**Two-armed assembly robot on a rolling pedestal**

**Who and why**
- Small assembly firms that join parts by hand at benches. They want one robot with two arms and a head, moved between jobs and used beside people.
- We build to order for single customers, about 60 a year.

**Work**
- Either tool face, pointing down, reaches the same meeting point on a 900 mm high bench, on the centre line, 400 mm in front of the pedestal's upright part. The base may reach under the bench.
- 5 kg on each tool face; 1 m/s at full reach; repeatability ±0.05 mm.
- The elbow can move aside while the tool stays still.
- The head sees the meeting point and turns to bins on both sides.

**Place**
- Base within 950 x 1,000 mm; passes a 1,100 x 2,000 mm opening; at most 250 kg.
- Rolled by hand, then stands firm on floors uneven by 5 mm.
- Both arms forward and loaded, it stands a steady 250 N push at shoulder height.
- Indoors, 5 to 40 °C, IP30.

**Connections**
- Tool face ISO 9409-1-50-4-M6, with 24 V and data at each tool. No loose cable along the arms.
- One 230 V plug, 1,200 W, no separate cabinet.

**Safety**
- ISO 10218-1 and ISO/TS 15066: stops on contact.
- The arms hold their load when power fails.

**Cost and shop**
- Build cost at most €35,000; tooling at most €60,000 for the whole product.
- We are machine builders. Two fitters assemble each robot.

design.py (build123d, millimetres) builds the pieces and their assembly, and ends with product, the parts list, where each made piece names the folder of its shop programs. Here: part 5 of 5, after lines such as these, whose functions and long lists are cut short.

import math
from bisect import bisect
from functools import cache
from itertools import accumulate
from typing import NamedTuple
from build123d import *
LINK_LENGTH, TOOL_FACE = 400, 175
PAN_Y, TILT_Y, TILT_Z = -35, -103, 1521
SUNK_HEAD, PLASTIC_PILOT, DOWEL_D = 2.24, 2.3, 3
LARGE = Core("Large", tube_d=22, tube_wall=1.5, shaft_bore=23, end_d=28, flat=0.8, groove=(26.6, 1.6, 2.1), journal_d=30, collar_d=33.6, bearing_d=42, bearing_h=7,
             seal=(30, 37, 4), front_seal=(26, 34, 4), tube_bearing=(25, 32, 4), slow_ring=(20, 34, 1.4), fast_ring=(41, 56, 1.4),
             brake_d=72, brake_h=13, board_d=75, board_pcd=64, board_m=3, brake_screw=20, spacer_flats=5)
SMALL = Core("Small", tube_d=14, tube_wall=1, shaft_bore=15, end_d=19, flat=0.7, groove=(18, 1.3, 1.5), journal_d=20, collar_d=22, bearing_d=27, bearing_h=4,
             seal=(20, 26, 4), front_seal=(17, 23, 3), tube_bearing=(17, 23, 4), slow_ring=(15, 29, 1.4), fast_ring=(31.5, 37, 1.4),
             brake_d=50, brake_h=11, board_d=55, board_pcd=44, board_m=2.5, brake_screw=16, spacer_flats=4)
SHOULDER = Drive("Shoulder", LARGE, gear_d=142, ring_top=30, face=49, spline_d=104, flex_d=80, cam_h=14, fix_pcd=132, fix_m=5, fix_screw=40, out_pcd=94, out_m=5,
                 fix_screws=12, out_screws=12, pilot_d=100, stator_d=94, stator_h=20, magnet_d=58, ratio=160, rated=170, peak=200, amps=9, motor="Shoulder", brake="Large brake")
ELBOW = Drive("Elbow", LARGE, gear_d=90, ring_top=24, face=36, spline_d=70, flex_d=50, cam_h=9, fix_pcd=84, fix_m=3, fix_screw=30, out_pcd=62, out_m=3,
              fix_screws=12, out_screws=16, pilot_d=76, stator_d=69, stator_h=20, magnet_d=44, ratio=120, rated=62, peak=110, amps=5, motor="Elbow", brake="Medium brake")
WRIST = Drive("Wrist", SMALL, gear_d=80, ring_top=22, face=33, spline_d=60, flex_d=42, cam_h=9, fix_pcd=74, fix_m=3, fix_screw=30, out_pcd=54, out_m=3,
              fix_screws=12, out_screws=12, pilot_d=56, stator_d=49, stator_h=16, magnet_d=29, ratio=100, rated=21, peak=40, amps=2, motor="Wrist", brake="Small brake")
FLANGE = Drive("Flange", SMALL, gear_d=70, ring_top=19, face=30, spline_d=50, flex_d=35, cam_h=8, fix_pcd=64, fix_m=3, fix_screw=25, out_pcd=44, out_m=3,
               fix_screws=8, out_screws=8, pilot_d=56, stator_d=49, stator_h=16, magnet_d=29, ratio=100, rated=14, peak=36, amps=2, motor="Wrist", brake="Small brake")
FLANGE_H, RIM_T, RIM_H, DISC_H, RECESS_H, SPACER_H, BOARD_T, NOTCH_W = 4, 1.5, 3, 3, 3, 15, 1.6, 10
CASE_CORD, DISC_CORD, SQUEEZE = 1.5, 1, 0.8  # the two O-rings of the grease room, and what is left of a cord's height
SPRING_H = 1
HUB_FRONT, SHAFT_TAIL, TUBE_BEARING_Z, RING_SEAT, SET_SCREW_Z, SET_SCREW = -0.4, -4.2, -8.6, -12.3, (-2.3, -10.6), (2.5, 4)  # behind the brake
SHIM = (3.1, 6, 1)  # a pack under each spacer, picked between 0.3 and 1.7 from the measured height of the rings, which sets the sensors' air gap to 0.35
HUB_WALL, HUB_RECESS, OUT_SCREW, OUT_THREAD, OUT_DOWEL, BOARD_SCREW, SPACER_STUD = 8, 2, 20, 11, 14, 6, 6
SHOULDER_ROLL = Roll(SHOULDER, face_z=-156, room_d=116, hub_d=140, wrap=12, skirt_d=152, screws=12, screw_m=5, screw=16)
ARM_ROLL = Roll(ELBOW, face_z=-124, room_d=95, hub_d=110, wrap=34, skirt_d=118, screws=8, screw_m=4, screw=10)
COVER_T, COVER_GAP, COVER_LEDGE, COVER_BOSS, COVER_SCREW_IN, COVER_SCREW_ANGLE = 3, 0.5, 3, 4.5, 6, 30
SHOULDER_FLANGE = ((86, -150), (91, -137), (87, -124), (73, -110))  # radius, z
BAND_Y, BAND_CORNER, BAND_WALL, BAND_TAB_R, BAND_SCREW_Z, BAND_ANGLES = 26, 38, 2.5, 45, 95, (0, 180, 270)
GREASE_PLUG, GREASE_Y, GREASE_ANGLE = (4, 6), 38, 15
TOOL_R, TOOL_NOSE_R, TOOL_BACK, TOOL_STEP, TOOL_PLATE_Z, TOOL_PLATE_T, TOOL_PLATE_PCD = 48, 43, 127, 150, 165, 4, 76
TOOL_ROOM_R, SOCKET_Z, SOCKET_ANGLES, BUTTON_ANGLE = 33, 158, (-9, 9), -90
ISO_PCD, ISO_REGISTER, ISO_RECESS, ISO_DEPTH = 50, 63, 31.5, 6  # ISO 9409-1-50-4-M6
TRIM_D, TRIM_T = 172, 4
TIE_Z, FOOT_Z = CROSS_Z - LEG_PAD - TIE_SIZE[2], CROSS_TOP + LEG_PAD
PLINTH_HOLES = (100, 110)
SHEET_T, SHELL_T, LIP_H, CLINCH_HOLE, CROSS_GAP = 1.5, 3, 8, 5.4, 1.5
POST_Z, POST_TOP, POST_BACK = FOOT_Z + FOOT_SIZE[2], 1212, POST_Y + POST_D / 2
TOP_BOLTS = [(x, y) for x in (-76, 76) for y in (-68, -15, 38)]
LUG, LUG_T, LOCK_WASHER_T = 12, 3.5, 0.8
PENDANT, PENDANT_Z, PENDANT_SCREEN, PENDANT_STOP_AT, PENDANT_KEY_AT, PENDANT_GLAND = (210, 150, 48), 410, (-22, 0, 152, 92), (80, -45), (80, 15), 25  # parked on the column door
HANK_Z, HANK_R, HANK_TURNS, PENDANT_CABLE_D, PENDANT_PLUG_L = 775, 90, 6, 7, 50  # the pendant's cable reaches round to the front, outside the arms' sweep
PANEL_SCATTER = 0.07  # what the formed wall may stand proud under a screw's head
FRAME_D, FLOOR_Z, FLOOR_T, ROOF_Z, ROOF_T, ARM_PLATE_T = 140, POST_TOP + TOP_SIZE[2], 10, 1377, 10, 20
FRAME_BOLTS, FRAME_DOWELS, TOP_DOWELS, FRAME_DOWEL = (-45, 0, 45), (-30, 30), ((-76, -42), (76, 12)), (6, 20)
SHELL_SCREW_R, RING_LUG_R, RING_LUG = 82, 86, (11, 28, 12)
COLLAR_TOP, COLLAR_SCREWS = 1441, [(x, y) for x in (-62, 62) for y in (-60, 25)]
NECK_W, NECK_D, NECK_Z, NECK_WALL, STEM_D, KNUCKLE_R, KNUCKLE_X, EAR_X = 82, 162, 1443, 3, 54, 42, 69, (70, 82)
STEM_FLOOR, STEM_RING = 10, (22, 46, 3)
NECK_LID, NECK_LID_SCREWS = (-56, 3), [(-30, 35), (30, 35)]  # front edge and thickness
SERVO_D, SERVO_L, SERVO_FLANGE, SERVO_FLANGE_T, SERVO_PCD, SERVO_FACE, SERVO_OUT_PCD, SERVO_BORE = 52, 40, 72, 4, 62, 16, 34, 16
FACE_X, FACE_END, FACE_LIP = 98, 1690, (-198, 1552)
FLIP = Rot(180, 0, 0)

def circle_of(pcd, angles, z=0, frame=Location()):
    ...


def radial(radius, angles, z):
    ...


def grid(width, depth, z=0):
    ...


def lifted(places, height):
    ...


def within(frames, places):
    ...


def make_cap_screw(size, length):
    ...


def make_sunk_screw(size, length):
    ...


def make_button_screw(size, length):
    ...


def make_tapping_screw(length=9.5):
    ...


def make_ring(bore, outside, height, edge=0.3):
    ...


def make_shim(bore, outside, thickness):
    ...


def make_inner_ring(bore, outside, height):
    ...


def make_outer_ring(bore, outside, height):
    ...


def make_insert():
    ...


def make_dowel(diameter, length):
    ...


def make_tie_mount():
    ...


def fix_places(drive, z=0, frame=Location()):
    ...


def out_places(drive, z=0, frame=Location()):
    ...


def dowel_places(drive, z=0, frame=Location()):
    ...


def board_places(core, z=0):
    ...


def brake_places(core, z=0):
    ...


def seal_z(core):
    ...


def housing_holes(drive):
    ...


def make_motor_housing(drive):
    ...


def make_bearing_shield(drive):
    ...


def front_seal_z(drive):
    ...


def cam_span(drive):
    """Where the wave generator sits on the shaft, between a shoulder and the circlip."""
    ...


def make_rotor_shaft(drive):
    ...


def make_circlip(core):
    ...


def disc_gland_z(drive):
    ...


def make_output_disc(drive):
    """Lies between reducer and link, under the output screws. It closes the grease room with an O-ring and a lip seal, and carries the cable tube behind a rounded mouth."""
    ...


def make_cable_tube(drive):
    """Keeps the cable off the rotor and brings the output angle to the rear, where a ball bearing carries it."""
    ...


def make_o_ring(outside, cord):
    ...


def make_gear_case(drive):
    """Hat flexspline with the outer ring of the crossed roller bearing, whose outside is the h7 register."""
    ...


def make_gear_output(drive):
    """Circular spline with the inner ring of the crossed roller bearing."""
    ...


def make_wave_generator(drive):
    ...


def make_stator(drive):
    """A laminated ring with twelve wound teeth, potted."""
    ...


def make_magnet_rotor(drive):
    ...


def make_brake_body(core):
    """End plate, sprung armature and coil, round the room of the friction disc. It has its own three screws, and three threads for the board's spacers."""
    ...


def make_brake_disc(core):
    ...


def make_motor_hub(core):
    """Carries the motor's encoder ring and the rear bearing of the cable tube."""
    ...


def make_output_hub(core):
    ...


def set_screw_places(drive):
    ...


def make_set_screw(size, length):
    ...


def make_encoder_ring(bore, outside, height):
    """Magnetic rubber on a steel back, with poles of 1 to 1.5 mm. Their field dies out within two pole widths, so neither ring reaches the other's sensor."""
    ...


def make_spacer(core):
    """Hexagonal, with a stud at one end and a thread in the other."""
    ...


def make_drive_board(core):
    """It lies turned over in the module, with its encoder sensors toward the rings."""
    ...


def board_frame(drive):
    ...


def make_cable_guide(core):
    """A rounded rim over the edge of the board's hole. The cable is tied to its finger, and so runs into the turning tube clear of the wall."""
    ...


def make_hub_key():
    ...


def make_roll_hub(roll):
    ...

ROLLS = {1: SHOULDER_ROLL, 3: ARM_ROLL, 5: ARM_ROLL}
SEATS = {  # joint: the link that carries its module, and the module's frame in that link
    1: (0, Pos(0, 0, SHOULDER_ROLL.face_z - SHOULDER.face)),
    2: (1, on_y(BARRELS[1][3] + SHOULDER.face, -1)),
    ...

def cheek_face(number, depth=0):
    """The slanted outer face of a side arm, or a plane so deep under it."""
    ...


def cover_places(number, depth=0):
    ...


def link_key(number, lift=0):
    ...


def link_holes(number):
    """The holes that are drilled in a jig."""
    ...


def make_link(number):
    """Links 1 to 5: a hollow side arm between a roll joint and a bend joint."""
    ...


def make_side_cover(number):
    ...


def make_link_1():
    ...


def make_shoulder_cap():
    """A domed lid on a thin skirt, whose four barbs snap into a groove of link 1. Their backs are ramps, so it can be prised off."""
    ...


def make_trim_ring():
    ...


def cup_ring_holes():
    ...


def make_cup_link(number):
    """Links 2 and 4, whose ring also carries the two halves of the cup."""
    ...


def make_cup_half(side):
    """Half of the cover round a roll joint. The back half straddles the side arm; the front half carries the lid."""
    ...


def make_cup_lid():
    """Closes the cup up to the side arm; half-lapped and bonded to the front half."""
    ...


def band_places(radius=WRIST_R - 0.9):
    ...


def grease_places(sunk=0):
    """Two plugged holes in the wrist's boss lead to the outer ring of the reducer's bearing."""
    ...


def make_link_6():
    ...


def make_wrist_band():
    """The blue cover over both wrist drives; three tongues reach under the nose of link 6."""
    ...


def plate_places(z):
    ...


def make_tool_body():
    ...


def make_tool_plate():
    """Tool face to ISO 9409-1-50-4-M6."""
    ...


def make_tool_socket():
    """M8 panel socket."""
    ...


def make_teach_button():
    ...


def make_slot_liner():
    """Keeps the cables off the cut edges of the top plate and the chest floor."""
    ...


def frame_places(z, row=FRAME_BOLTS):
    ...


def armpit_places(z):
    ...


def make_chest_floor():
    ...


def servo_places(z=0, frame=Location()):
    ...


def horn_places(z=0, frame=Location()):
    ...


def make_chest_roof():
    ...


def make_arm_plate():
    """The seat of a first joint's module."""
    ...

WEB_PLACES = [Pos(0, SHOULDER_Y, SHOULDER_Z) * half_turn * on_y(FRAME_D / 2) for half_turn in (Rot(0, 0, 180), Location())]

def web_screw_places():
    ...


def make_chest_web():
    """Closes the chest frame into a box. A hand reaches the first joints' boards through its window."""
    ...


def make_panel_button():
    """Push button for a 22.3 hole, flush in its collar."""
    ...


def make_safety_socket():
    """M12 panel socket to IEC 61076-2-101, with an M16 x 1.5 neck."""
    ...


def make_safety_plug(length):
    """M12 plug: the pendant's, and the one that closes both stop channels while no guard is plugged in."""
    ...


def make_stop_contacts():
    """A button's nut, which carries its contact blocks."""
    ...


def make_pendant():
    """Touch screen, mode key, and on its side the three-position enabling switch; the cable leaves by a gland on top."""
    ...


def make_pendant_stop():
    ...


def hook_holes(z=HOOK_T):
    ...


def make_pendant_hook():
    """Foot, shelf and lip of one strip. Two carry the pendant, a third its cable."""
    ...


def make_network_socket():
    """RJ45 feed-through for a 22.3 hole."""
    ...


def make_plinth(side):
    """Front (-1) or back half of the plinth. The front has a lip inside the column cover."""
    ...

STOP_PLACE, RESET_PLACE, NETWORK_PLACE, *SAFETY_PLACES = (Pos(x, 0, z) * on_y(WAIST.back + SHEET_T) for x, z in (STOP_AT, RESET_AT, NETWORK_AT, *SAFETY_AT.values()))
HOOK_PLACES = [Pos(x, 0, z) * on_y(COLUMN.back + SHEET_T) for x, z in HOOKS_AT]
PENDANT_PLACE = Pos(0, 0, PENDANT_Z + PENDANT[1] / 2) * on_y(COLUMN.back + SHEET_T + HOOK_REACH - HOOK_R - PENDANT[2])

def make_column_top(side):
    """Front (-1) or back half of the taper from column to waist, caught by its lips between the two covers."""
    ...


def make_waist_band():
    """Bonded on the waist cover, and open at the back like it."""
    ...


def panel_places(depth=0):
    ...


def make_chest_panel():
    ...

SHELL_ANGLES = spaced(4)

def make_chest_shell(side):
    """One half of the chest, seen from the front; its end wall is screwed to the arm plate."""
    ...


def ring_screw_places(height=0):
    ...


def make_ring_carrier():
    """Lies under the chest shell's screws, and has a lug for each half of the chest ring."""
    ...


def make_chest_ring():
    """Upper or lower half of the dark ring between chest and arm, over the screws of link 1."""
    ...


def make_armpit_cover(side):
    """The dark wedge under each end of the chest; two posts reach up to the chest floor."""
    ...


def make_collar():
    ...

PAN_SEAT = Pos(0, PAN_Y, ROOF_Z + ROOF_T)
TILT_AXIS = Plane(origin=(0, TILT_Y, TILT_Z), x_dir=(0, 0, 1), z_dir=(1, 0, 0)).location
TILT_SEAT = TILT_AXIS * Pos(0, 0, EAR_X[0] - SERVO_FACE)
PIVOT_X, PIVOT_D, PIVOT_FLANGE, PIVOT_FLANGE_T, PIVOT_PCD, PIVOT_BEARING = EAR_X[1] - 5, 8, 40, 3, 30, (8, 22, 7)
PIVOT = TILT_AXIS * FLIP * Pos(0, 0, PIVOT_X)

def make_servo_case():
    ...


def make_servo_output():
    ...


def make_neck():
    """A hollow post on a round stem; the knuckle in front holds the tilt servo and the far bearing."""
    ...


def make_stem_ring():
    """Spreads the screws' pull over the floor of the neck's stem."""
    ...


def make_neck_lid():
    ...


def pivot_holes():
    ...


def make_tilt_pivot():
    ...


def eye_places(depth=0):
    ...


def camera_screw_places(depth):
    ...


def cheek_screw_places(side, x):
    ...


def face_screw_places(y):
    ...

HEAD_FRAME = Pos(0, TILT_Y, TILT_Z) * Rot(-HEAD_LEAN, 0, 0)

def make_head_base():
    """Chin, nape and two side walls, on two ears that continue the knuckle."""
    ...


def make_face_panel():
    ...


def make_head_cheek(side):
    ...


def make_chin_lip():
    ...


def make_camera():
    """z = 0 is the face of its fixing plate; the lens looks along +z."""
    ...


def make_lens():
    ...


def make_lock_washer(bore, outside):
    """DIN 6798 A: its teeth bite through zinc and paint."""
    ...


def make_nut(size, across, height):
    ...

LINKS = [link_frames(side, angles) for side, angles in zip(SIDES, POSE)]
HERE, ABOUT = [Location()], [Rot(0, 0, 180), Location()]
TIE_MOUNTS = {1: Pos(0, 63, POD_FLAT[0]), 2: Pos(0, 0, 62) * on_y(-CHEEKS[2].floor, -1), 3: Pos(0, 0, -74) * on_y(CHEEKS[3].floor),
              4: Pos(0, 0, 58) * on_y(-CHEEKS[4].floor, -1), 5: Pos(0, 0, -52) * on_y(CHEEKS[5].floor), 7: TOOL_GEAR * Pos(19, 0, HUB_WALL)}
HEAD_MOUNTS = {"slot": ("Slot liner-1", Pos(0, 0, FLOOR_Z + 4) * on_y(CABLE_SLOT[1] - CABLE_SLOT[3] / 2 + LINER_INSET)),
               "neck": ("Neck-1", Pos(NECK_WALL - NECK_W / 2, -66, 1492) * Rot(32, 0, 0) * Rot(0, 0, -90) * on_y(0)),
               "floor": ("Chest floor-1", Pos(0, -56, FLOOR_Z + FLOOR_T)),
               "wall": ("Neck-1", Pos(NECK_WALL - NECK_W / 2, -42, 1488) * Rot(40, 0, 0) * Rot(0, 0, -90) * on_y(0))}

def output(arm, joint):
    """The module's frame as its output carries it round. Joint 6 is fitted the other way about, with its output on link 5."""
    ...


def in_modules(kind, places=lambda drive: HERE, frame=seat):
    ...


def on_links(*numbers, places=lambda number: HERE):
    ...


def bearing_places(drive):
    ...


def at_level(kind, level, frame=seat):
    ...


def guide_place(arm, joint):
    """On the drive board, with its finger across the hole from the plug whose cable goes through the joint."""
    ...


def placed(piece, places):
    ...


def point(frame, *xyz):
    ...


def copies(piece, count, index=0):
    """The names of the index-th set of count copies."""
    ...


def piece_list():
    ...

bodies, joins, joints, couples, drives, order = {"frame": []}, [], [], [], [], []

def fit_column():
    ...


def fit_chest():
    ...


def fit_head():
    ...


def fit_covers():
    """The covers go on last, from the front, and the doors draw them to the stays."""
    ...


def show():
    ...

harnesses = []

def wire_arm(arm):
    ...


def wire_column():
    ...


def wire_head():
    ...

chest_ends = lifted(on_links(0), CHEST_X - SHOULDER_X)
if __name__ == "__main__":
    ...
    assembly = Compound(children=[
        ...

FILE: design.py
        *placed(make_stop_contacts(), [STOP_PLACE]),  # Stop contacts
        *placed(make_panel_button(), [RESET_PLACE]),  # Reset button
        *placed(make_stop_contacts(), [RESET_PLACE]),  # Button contacts
        *placed(make_safety_socket(), SAFETY_PLACES[:1]),  # Pendant socket
        *placed(make_safety_socket(), SAFETY_PLACES[1:]),  # Safety socket
        *placed(make_nut(16, 19, 3), lifted(SAFETY_PLACES, -SHEET_T - 3)),  # Safety nut
        *placed(make_safety_plug(PENDANT_PLUG_L), SAFETY_PLACES[:1]),  # Pendant plug
        *placed(make_safety_plug(38), SAFETY_PLACES[1:]),  # Bridging plug
        *placed(make_pendant(), [PENDANT_PLACE]),  # Pendant
        *placed(make_pendant_stop(), [PENDANT_PLACE * Pos(*PENDANT_STOP_AT, PENDANT[2])]),  # Pendant stop
        *placed(make_pendant_hook(), HOOK_PLACES),  # Pendant hook
        *placed(make_button_screw(4, 10), within(HOOK_PLACES, hook_holes())),  # Hook screw
        *placed(make_nut(4, 7, 3.2), within(HOOK_PLACES, hook_holes(-SHEET_T - 3.2))),  # Hook nut
        *placed(make_network_socket(), [NETWORK_PLACE]),  # Network socket
        *placed(make_nut(22, 27, 5), lifted([NETWORK_PLACE], -SHEET_T - 5)),  # Network nut
        *placed(make_plinth(-1), HERE),  # Plinth front
        *placed(make_plinth(1), HERE),  # Plinth back
        *placed(make_cap_screw(4, 12), within(grid(*PLINTH_HOLES, TIE_Z - 4), [FLIP])),  # Plinth screw
        *placed(make_column_top(-1), HERE),  # Column top front
        *placed(make_column_top(1), HERE),  # Column top back
        *placed(make_waist_band(), HERE),  # Waist band
        *placed(make_chest_floor(), [Pos(0, 0, FLOOR_Z)]),  # Chest floor
        *placed(make_arm_plate(), on_links(0, places=lambda _: [SEATS[1][1]])),  # Arm plate
        *placed(make_chest_roof(), [Pos(0, 0, ROOF_Z)]),  # Chest roof
        *placed(make_sunk_screw(6, 20), within(frame_places(FLOOR_Z), [FLIP])),  # Floor screw
        *placed(make_dowel(*FRAME_DOWEL), [Pos(x, y, FLOOR_Z - FRAME_DOWEL[1] / 2) for x, y in TOP_DOWELS] + frame_places(FLOOR_Z, FRAME_DOWELS)),  # Frame dowel
        *placed(make_lock_washer(8.4, 15), [Pos(x, y, FLOOR_Z + FLOOR_T) for x, y in TOP_BOLTS]),  # Chest lock washer
        *placed(make_cap_screw(8, 25), [Pos(x, y, FLOOR_Z + FLOOR_T + LOCK_WASHER_T) for x, y in TOP_BOLTS]),  # Chest bolt
        *placed(make_cap_screw(6, 20), frame_places(ROOF_Z + ROOF_T)),  # Roof screw
        *placed(make_slot_liner(), [Pos(0, 0, POST_TOP)]),  # Slot liner
        *placed(make_chest_web(), WEB_PLACES),  # Chest web
        *placed(make_cap_screw(5, 10), within(WEB_PLACES, web_screw_places())),  # Web screw
        *placed(make_chest_shell(-1), HERE),  # Right chest shell
        *placed(make_chest_shell(1), HERE),  # Left chest shell
        *placed(make_cap_screw(4, 35), within(chest_ends, circle_of(2 * SHELL_SCREW_R, SHELL_ANGLES, SHELL_T))),  # Shell screw
        *placed(make_ring_carrier(), chest_ends),  # Ring carrier
        *placed(make_chest_ring(), within(chest_ends, ABOUT)),  # Chest ring
        *placed(make_tapping_screw(13), within(chest_ends, within(ABOUT, ring_screw_places(SHELL_T)))),  # Ring screw
        *placed(make_chest_panel(), HERE),  # Chest panel
        *placed(make_tapping_screw(), panel_places(-PANEL_SCATTER)),  # Panel screw
        *placed(make_armpit_cover(-1), HERE),  # Right armpit cover
        *placed(make_armpit_cover(1), HERE),  # Left armpit cover
        *placed(make_cap_screw(4, 12), armpit_places(FLOOR_Z - 4)),  # Armpit screw
        *placed(make_collar(), HERE),  # Collar
        *placed(make_cap_screw(4, 12), [Pos(x, y, ROOF_Z + ROOF_T + 4) for x, y in COLLAR_SCREWS]),  # Collar screw
        *placed(make_servo_case(), [PAN_SEAT, TILT_SEAT]),  # Servo case
        *placed(make_servo_output(), [PAN_SEAT, TILT_SEAT]),  # Servo output
        *placed(make_cap_screw(3, 12), servo_places(SERVO_FLANGE_T, PAN_SEAT)),  # Pan servo screw
        *placed(make_tapping_screw(13), servo_places(SERVO_FLANGE_T, TILT_SEAT)),  # Tilt servo screw
        *placed(make_cap_screw(3, 12), horn_places(5, TILT_SEAT)),  # Horn screw
        *placed(make_stem_ring(), lifted([PAN_SEAT], SERVO_FACE + STEM_FLOOR)),  # Stem ring
        *placed(make_cap_screw(3, 20), horn_places(STEM_FLOOR + STEM_RING[2], PAN_SEAT)),  # Stem screw
        *placed(make_neck(), HERE),  # Neck
        *placed(make_tie_mount(), [place for _, place in HEAD_MOUNTS.values()]),  # Head tie mount
        *placed(make_neck_lid(), HERE),  # Neck lid
        *placed(make_tapping_screw(), [Pos(x, y, TILT_Z) for x, y in NECK_LID_SCREWS]),  # Lid screw
        *placed(make_inner_ring(*PIVOT_BEARING), lifted([TILT_AXIS], -KNUCKLE_X)),  # Tilt inner ring
        *placed(make_outer_ring(*PIVOT_BEARING), lifted([TILT_AXIS], -KNUCKLE_X)),  # Tilt outer ring
        *placed(make_tilt_pivot(), [PIVOT]),  # Tilt pivot
        *placed(make_tapping_screw(), within([PIVOT], pivot_holes()[0].places)),  # Pivot screw
        *placed(make_head_base(), [HEAD_FRAME]),  # Head base
        *placed(make_head_cheek(-1), [HEAD_FRAME]),  # Right cheek
        *placed(make_head_cheek(1), [HEAD_FRAME]),  # Left cheek
        *placed(make_tapping_screw(13), cheek_screw_places(-1, FACE_X - 4) + cheek_screw_places(1, FACE_X - 4)),  # Cheek screw
        *placed(make_face_panel(), [HEAD_FRAME]),  # Face
        *placed(make_tapping_screw(13), face_screw_places(-5)),  # Face screw
        *placed(make_chin_lip(), HERE),  # Chin lip
        *placed(make_camera(), eye_places(12)),  # Camera
        *placed(make_lens(), eye_places(12)),  # Lens
        *placed(make_tapping_screw(), camera_screw_places(15)),  # Camera screw
        *placed(make_link_1(), on_links(1)),  # Link 1
        *placed(make_cup_link(2), on_links(2)),  # Link 2
        *placed(make_link(3), on_links(3)),  # Link 3
        *placed(make_cup_link(4), on_links(4)),  # Link 4
        *placed(make_link(5), on_links(5)),  # Link 5
        *placed(make_link_6(), on_links(6)),  # Link 6
        *placed(make_trim_ring(), lifted(on_links(1), SHOULDER_FLANGE[0][1] - TRIM_T)),  # Trim ring
        *placed(make_shoulder_cap(), on_links(1)),  # Shoulder cap
        *placed(make_side_cover(2), within(on_links(2), [cheek_face(2, COVER_T).location])),  # Side cover 2
        *placed(make_side_cover(3), within(on_links(3), [cheek_face(3, COVER_T).location])),  # Side cover 3
        *placed(make_side_cover(4), within(on_links(4), [cheek_face(4, COVER_T).location])),  # Side cover 4
        *placed(make_side_cover(5), within(on_links(5), [cheek_face(5, COVER_T).location])),  # Side cover 5
        *placed(make_sunk_screw(3, 8), on_links(3, 4, 5, places=cover_places)),  # Cover screw
        *placed(make_cap_screw(3, 8), on_links(2, places=cover_places)),  # Shoulder cover screw
        *placed(make_cup_half(1), on_links(2, 4)),  # Cup front
        *placed(make_cup_half(-1), on_links(2, 4)),  # Cup back
        *placed(make_cup_lid(), on_links(2, 4)),  # Cup lid
        *placed(make_cap_screw(3, 8), within(on_links(2, 4), lifted(cup_ring_holes().places, 3))),  # Cup screw
        *placed(make_wrist_band(), on_links(6)),  # Wrist band
        *placed(make_insert(), within(on_links(6), band_places(BAND_TAB_R - 0.4))),  # Band insert
        *placed(make_sunk_screw(3, 14), within(on_links(6), band_places())),  # Band screw
        *placed(make_set_screw(*GREASE_PLUG), within(on_links(6), grease_places(0.6))),  # Grease plug
        *placed(make_tie_mount(), on_links(*TIE_MOUNTS, places=lambda number: [TIE_MOUNTS[number]])),  # Arm tie mount
        *placed(make_roll_hub(SHOULDER_ROLL), lifted(on_links(1), SHOULDER_ROLL.face_z)),  # Shoulder roll hub
        *placed(make_roll_hub(ARM_ROLL), lifted(on_links(3, 5), ARM_ROLL.face_z)),  # Elbow roll hub
        *placed(make_hub_key(), on_links(*ROLLS, places=lambda number: [link_key(number)])),  # Hub key
        *placed(make_sunk_screw(SHOULDER_ROLL.screw_m, SHOULDER_ROLL.screw), within(on_links(1), link_holes(1)[0].places)),  # Shoulder skirt screw
        *placed(make_sunk_screw(ARM_ROLL.screw_m, ARM_ROLL.screw), within(on_links(3, 5), link_holes(3)[0].places)),  # Elbow skirt screw
        *placed(make_tool_body(), on_links(7)),  # Tool body
        *placed(make_tool_plate(), on_links(7)),  # Tool plate
        *placed(make_sunk_screw(3, 10), within(on_links(7), plate_places(TOOL_PLATE_Z + TOOL_PLATE_T))),  # Tool plate screw
        *placed(make_tool_socket(), within(on_links(7), radial(TOOL_NOSE_R, SOCKET_ANGLES[:1], SOCKET_Z))),  # Tool socket
        *placed(make_tool_socket(), within(on_links(7), radial(TOOL_NOSE_R, SOCKET_ANGLES[1:], SOCKET_Z))),  # Tool data socket
        *placed(make_teach_button(), within(on_links(7), radial(TOOL_NOSE_R, [BUTTON_ANGLE], SOCKET_Z))),  # Teach button
        *placed(make_motor_housing(SHOULDER), in_modules(SHOULDER)),  # Shoulder motor housing
        *placed(make_bearing_shield(SHOULDER), in_modules(SHOULDER)),  # Shoulder bearing shield
        *placed(make_rotor_shaft(SHOULDER), in_modules(SHOULDER)),  # Shoulder rotor shaft
        *placed(make_stator(SHOULDER), in_modules(SHOULDER)),  # Shoulder stator
        *placed(make_magnet_rotor(SHOULDER), in_modules(SHOULDER)),  # Shoulder magnet rotor
        *placed(make_gear_case(SHOULDER), in_modules(SHOULDER)),  # Shoulder gear case
        *placed(make_wave_generator(SHOULDER), in_modules(SHOULDER)),  # Shoulder wave generator
        *placed(make_gear_output(SHOULDER), in_modules(SHOULDER, frame=output)),  # Shoulder gear output
        *placed(make_output_disc(SHOULDER), in_modules(SHOULDER, frame=output)),  # Shoulder output disc
        *placed(make_cable_tube(SHOULDER), in_modules(SHOULDER, frame=output)),  # Shoulder cable tube
        *placed(make_o_ring(SHOULDER.relief_d, CASE_CORD), at_level(SHOULDER, lambda d: FLANGE_H - SQUEEZE * CASE_CORD / 2)),  # Shoulder case O-ring
        *placed(make_o_ring(SHOULDER.recess_d, DISC_CORD), at_level(SHOULDER, lambda d: disc_gland_z(d) - SQUEEZE * DISC_CORD / 2)),  # Shoulder disc O-ring
        *placed(make_brake_body(SHOULDER.core), at_level(SHOULDER, lambda d: d.brake_z)),  # Large brake
        *placed(make_brake_disc(SHOULDER.core), at_level(SHOULDER, lambda d: d.brake_z)),  # Large brake disc
        *placed(make_cap_screw(SHOULDER.fix_m, SHOULDER.fix_screw), in_modules(SHOULDER, lambda d: fix_places(d, d.ring_top))),  # Shoulder gear screw
        *placed(make_cap_screw(SHOULDER.out_m, OUT_SCREW), in_modules(SHOULDER, lambda d: out_places(d, d.face + HUB_WALL), output)),  # Shoulder output screw
        *placed(make_motor_housing(ELBOW), in_modules(ELBOW)),  # Elbow motor housing
        *placed(make_bearing_shield(ELBOW), in_modules(ELBOW)),  # Elbow bearing shield
        *placed(make_rotor_shaft(ELBOW), in_modules(ELBOW)),  # Elbow rotor shaft
        *placed(make_stator(ELBOW), in_modules(ELBOW)),  # Elbow stator
        *placed(make_magnet_rotor(ELBOW), in_modules(ELBOW)),  # Elbow magnet rotor
        *placed(make_gear_case(ELBOW), in_modules(ELBOW)),  # Elbow gear case
        *placed(make_wave_generator(ELBOW), in_modules(ELBOW)),  # Elbow wave generator
        *placed(make_gear_output(ELBOW), in_modules(ELBOW, frame=output)),  # Elbow gear output
        *placed(make_output_disc(ELBOW), in_modules(ELBOW, frame=output)),  # Elbow output disc
        *placed(make_cable_tube(ELBOW), in_modules(ELBOW, frame=output)),  # Elbow cable tube
        *placed(make_o_ring(ELBOW.relief_d, CASE_CORD), at_level(ELBOW, lambda d: FLANGE_H - SQUEEZE * CASE_CORD / 2)),  # Elbow case O-ring
        *placed(make_o_ring(ELBOW.recess_d, DISC_CORD), at_level(ELBOW, lambda d: disc_gland_z(d) - SQUEEZE * DISC_CORD / 2)),  # Elbow disc O-ring
        *placed(make_brake_body(ELBOW.core), at_level(ELBOW, lambda d: d.brake_z)),  # Medium brake
        *placed(make_brake_disc(ELBOW.core), at_level(ELBOW, lambda d: d.brake_z)),  # Medium brake disc
        *placed(make_cap_screw(ELBOW.fix_m, ELBOW.fix_screw), in_modules(ELBOW, lambda d: fix_places(d, d.ring_top))),  # Elbow gear screw
        *placed(make_cap_screw(ELBOW.out_m, OUT_SCREW), in_modules(ELBOW, lambda d: out_places(d, d.face + HUB_WALL), output)),  # Elbow output screw
        *placed(make_motor_housing(WRIST), in_modules(WRIST)),  # Wrist motor housing
        *placed(make_bearing_shield(WRIST), in_modules(SMALL)),  # Wrist bearing shield
        *placed(make_rotor_shaft(WRIST), in_modules(WRIST)),  # Wrist rotor shaft
        *placed(make_stator(WRIST), in_modules(SMALL)),  # Wrist stator
        *placed(make_magnet_rotor(WRIST), in_modules(SMALL)),  # Wrist magnet rotor
        *placed(make_gear_case(WRIST), in_modules(WRIST)),  # Wrist gear case
        *placed(make_wave_generator(WRIST), in_modules(WRIST)),  # Wrist wave generator
        *placed(make_gear_output(WRIST), in_modules(WRIST, frame=output)),  # Wrist gear output
        *placed(make_output_disc(WRIST), in_modules(WRIST, frame=output)),  # Wrist output disc
        *placed(make_cable_tube(WRIST), in_modules(WRIST, frame=output)),  # Wrist cable tube
        *placed(make_o_ring(WRIST.relief_d, CASE_CORD), at_level(WRIST, lambda d: FLANGE_H - SQUEEZE * CASE_CORD / 2)),  # Wrist case O-ring
        *placed(make_o_ring(WRIST.recess_d, DISC_CORD), at_level(WRIST, lambda d: disc_gland_z(d) - SQUEEZE * DISC_CORD / 2)),  # Wrist disc O-ring
        *placed(make_brake_body(SMALL), at_level(SMALL, lambda d: d.brake_z)),  # Small brake
        *placed(make_brake_disc(SMALL), at_level(SMALL, lambda d: d.brake_z)),  # Small brake disc
        *placed(make_cap_screw(WRIST.fix_m, WRIST.fix_screw), in_modules(WRIST, lambda d: fix_places(d, d.ring_top))),  # Wrist gear screw
        *placed(make_cap_screw(WRIST.out_m, OUT_SCREW), in_modules(WRIST, lambda d: out_places(d, d.face + HUB_WALL), output)),  # Wrist output screw
        *placed(make_motor_housing(FLANGE), in_modules(FLANGE)),  # Flange motor housing
        *placed(make_rotor_shaft(FLANGE), in_modules(FLANGE)),  # Flange rotor shaft
        *placed(make_gear_case(FLANGE), in_modules(FLANGE)),  # Flange gear case
        *placed(make_wave_generator(FLANGE), in_modules(FLANGE)),  # Flange wave generator
        *placed(make_gear_output(FLANGE), in_modules(FLANGE, frame=output)),  # Flange gear output
        *placed(make_output_disc(FLANGE), in_modules(FLANGE, frame=output)),  # Flange output disc
        *placed(make_cable_tube(FLANGE), in_modules(FLANGE, frame=output)),  # Flange cable tube
        *placed(make_o_ring(FLANGE.relief_d, CASE_CORD), at_level(FLANGE, lambda d: FLANGE_H - SQUEEZE * CASE_CORD / 2)),  # Flange case O-ring
        *placed(make_o_ring(FLANGE.recess_d, DISC_CORD), at_level(FLANGE, lambda d: disc_gland_z(d) - SQUEEZE * DISC_CORD / 2)),  # Flange disc O-ring
        *placed(make_cap_screw(FLANGE.fix_m, FLANGE.fix_screw), in_modules(FLANGE, lambda d: fix_places(d, d.ring_top))),  # Flange gear screw
        *placed(make_cap_screw(FLANGE.out_m, OUT_SCREW), in_modules(FLANGE, lambda d: out_places(d, d.face + HUB_WALL), output)),  # Flange output screw
        *placed(make_inner_ring(LARGE.journal_d, LARGE.bearing_d, LARGE.bearing_h), in_modules(LARGE, bearing_places)),  # Large inner ring
        *placed(make_outer_ring(LARGE.journal_d, LARGE.bearing_d, LARGE.bearing_h), in_modules(LARGE, bearing_places)),  # Large outer ring
        *placed(make_ring(*LARGE.seal), at_level(LARGE, lambda d: seal_z(d.core))),  # Large seal
        *placed(make_ring(*LARGE.front_seal), at_level(LARGE, front_seal_z)),  # Large front seal
        *placed(make_circlip(LARGE), at_level(LARGE, lambda d: cam_span(d)[1])),  # Large circlip
        *placed(make_ring(LARGE.shoulder_d, LARGE.bearing_d - 0.4, SPRING_H, 0.1), in_modules(LARGE, lambda d: lifted(bearing_places(d)[1:], -SPRING_H))),  # Large wave spring
        *placed(make_cap_screw(LARGE.board_m, LARGE.brake_screw), in_modules(LARGE, lambda d: within(brake_places(d.core, d.encoder_z), [FLIP]))),  # Large brake screw
        *placed(make_motor_hub(LARGE), at_level(LARGE, lambda d: d.encoder_z)),  # Large motor hub
        *placed(make_output_hub(LARGE), at_level(LARGE, lambda d: d.encoder_z)),  # Large output hub
        *placed(make_inner_ring(*LARGE.tube_bearing), at_level(LARGE, lambda d: d.encoder_z + TUBE_BEARING_Z)),  # Large tube inner ring
        *placed(make_outer_ring(*LARGE.tube_bearing), at_level(LARGE, lambda d: d.encoder_z + TUBE_BEARING_Z)),  # Large tube outer ring
        *placed(make_encoder_ring(*LARGE.fast_ring), at_level(LARGE, lambda d: d.encoder_z)),  # Large motor encoder
        *placed(make_encoder_ring(*LARGE.slow_ring), at_level(LARGE, lambda d: d.encoder_z)),  # Large output encoder
        *placed(make_spacer(LARGE), in_modules(LARGE, lambda d: board_places(d.core, d.board_z))),  # Large spacer
        *placed(make_cap_screw(LARGE.board_m, BOARD_SCREW), in_modules(LARGE, lambda d: within(board_places(d.core, d.board_z - BOARD_T), [FLIP]))),  # Large board screw
        *placed(make_cable_guide(LARGE), in_modules(LARGE, frame=guide_place)),  # Large cable guide
        *placed(make_inner_ring(SMALL.journal_d, SMALL.bearing_d, SMALL.bearing_h), in_modules(SMALL, bearing_places)),  # Small inner ring
        *placed(make_outer_ring(SMALL.journal_d, SMALL.bearing_d, SMALL.bearing_h), in_modules(SMALL, bearing_places)),  # Small outer ring
        *placed(make_ring(*SMALL.seal), at_level(SMALL, lambda d: seal_z(d.core))),  # Small seal
        *placed(make_ring(*SMALL.front_seal), at_level(SMALL, front_seal_z)),  # Small front seal
        *placed(make_circlip(SMALL), at_level(SMALL, lambda d: cam_span(d)[1])),  # Small circlip
        *placed(make_ring(SMALL.shoulder_d, SMALL.bearing_d - 0.4, SPRING_H, 0.1), in_modules(SMALL, lambda d: lifted(bearing_places(d)[1:], -SPRING_H))),  # Small wave spring
        *placed(make_cap_screw(SMALL.board_m, SMALL.brake_screw), in_modules(SMALL, lambda d: within(brake_places(d.core, d.encoder_z), [FLIP]))),  # Small brake screw
        *placed(make_motor_hub(SMALL), at_level(SMALL, lambda d: d.encoder_z)),  # Small motor hub
        *placed(make_output_hub(SMALL), at_level(SMALL, lambda d: d.encoder_z)),  # Small output hub
        *placed(make_inner_ring(*SMALL.tube_bearing), at_level(SMALL, lambda d: d.encoder_z + TUBE_BEARING_Z)),  # Small tube inner ring
        *placed(make_outer_ring(*SMALL.tube_bearing), at_level(SMALL, lambda d: d.encoder_z + TUBE_BEARING_Z)),  # Small tube outer ring
        *placed(make_encoder_ring(*SMALL.fast_ring), at_level(SMALL, lambda d: d.encoder_z)),  # Small motor encoder
        *placed(make_encoder_ring(*SMALL.slow_ring), at_level(SMALL, lambda d: d.encoder_z)),  # Small output encoder
        *placed(make_spacer(SMALL), in_modules(SMALL, lambda d: board_places(d.core, d.board_z))),  # Small spacer
        *placed(make_cap_screw(SMALL.board_m, BOARD_SCREW), in_modules(SMALL, lambda d: within(board_places(d.core, d.board_z - BOARD_T), [FLIP]))),  # Small board screw
        *placed(make_cable_guide(SMALL), in_modules(SMALL, frame=guide_place)),  # Small cable guide
        *placed(make_shim(*SHIM), in_modules(None, lambda d: board_places(d.core, d.board_z + SPACER_H))),  # Board shim
        *placed(make_drive_board(LARGE), in_modules("Large", lambda d: [board_frame(d)])),  # Large drive board
        *placed(make_drive_board(LARGE), in_modules("Forearm", lambda d: [board_frame(d)])),  # Forearm drive board
        *placed(make_drive_board(SMALL), in_modules("Small", lambda d: [board_frame(d)])),  # Small drive board
        *placed(make_drive_board(SMALL), in_modules("Tool", lambda d: [board_frame(d)])),  # Tool drive board
        *placed(make_sunk_screw(3, 8), in_modules(None, lambda d: housing_holes(d)[1].places)),  # Shield screw
        *placed(make_sunk_screw(3, 8), in_modules(None, lambda d: housing_holes(d)[2].places)),  # Case screw
        *placed(make_set_screw(*SET_SCREW), in_modules(None, set_screw_places)),  # Hub set screw
        *placed(make_dowel(DOWEL_D, OUT_DOWEL), in_modules(None, lambda d: dowel_places(d, d.gear_face - 5), output)),  # Output dowel
    ])

    fit_column()
    fit_chest()
    fit_head()
    fit_covers()
    wire_column()
    wire_head()
    for arm in (0, 1):
        wire_arm(arm)
    product = {
        "name": "Dual-arm collaborative robot",
        "yearly": 60,
        "pieces": piece_list(),
        "bodies": bodies,
        "joins": joins,
        "joints": joints,
        "couples": couples,
        "drives": drives,
        "tools": [{"on": f"Tool plate-{arm + 1}", "at": point(LINKS[arm][7], 0, 0, TOOL_FACE), "payload_kg": 5} for arm in (0, 1)],
        "order": order,
        # 230 V, 10 A: inlet with main switch, breaker, terminal block, three supplies. The earth goes to the tray, and from there to the supplies, 0 V, the waist tray,
        # both covers and both doors; the trays' screws and the chest's lock washers carry it on through the frame.
        # 48 V, 2 x 15 A: each arm supply through its own pole of two contactors in series to a 20 A fuse on the power board. The contactors close on 10 ohm a pole (4.8 A),
        # which relays bridge once the bus is charged. There: a 15 A fuse an arm, and the 620 W brake chopper with its own fuse.
        # Then the trunk, and from drive to drive through the cable tubes; the forearm's board fuses the thinner wrist bus with 5 A.
        # 24 V, always on: computer, fan, and each arm's logic, encoders and tool. 24 V through the safety relay: the head, and each arm's brakes.
        # The stop button, the pendant's stop and the guard socket lie in both channels of the safety relay. It warns the computer, which stops the arms,
        # and then drops the contactors and its 24 V, so the motors go dead and the brakes close whatever a drive does. It also drops if the braking resistor overheats.
        # It comes on again only by the reset button, with both mirror contacts closed. The operator takes the pendant along; in teach mode its enabling switch must be held too.
        # Nothing but the relay feeds the brakes, so they open only while the motors carry the arms. To free an arm, reset and hold its teach button;
        # without power, push it away against its brakes, which slip and then hold it where it is left. Programs come in by the network socket.
        "harnesses": harnesses,
        "show": show(),
        # The power is an estimate.
        "spec": {"grams": 200000, "volts": 230, "watts": 1200, "ip": 30, "mates": [[plate, f"PCD {ISO_PCD}"] for plate in copies("Tool plate", 2)]},
    }
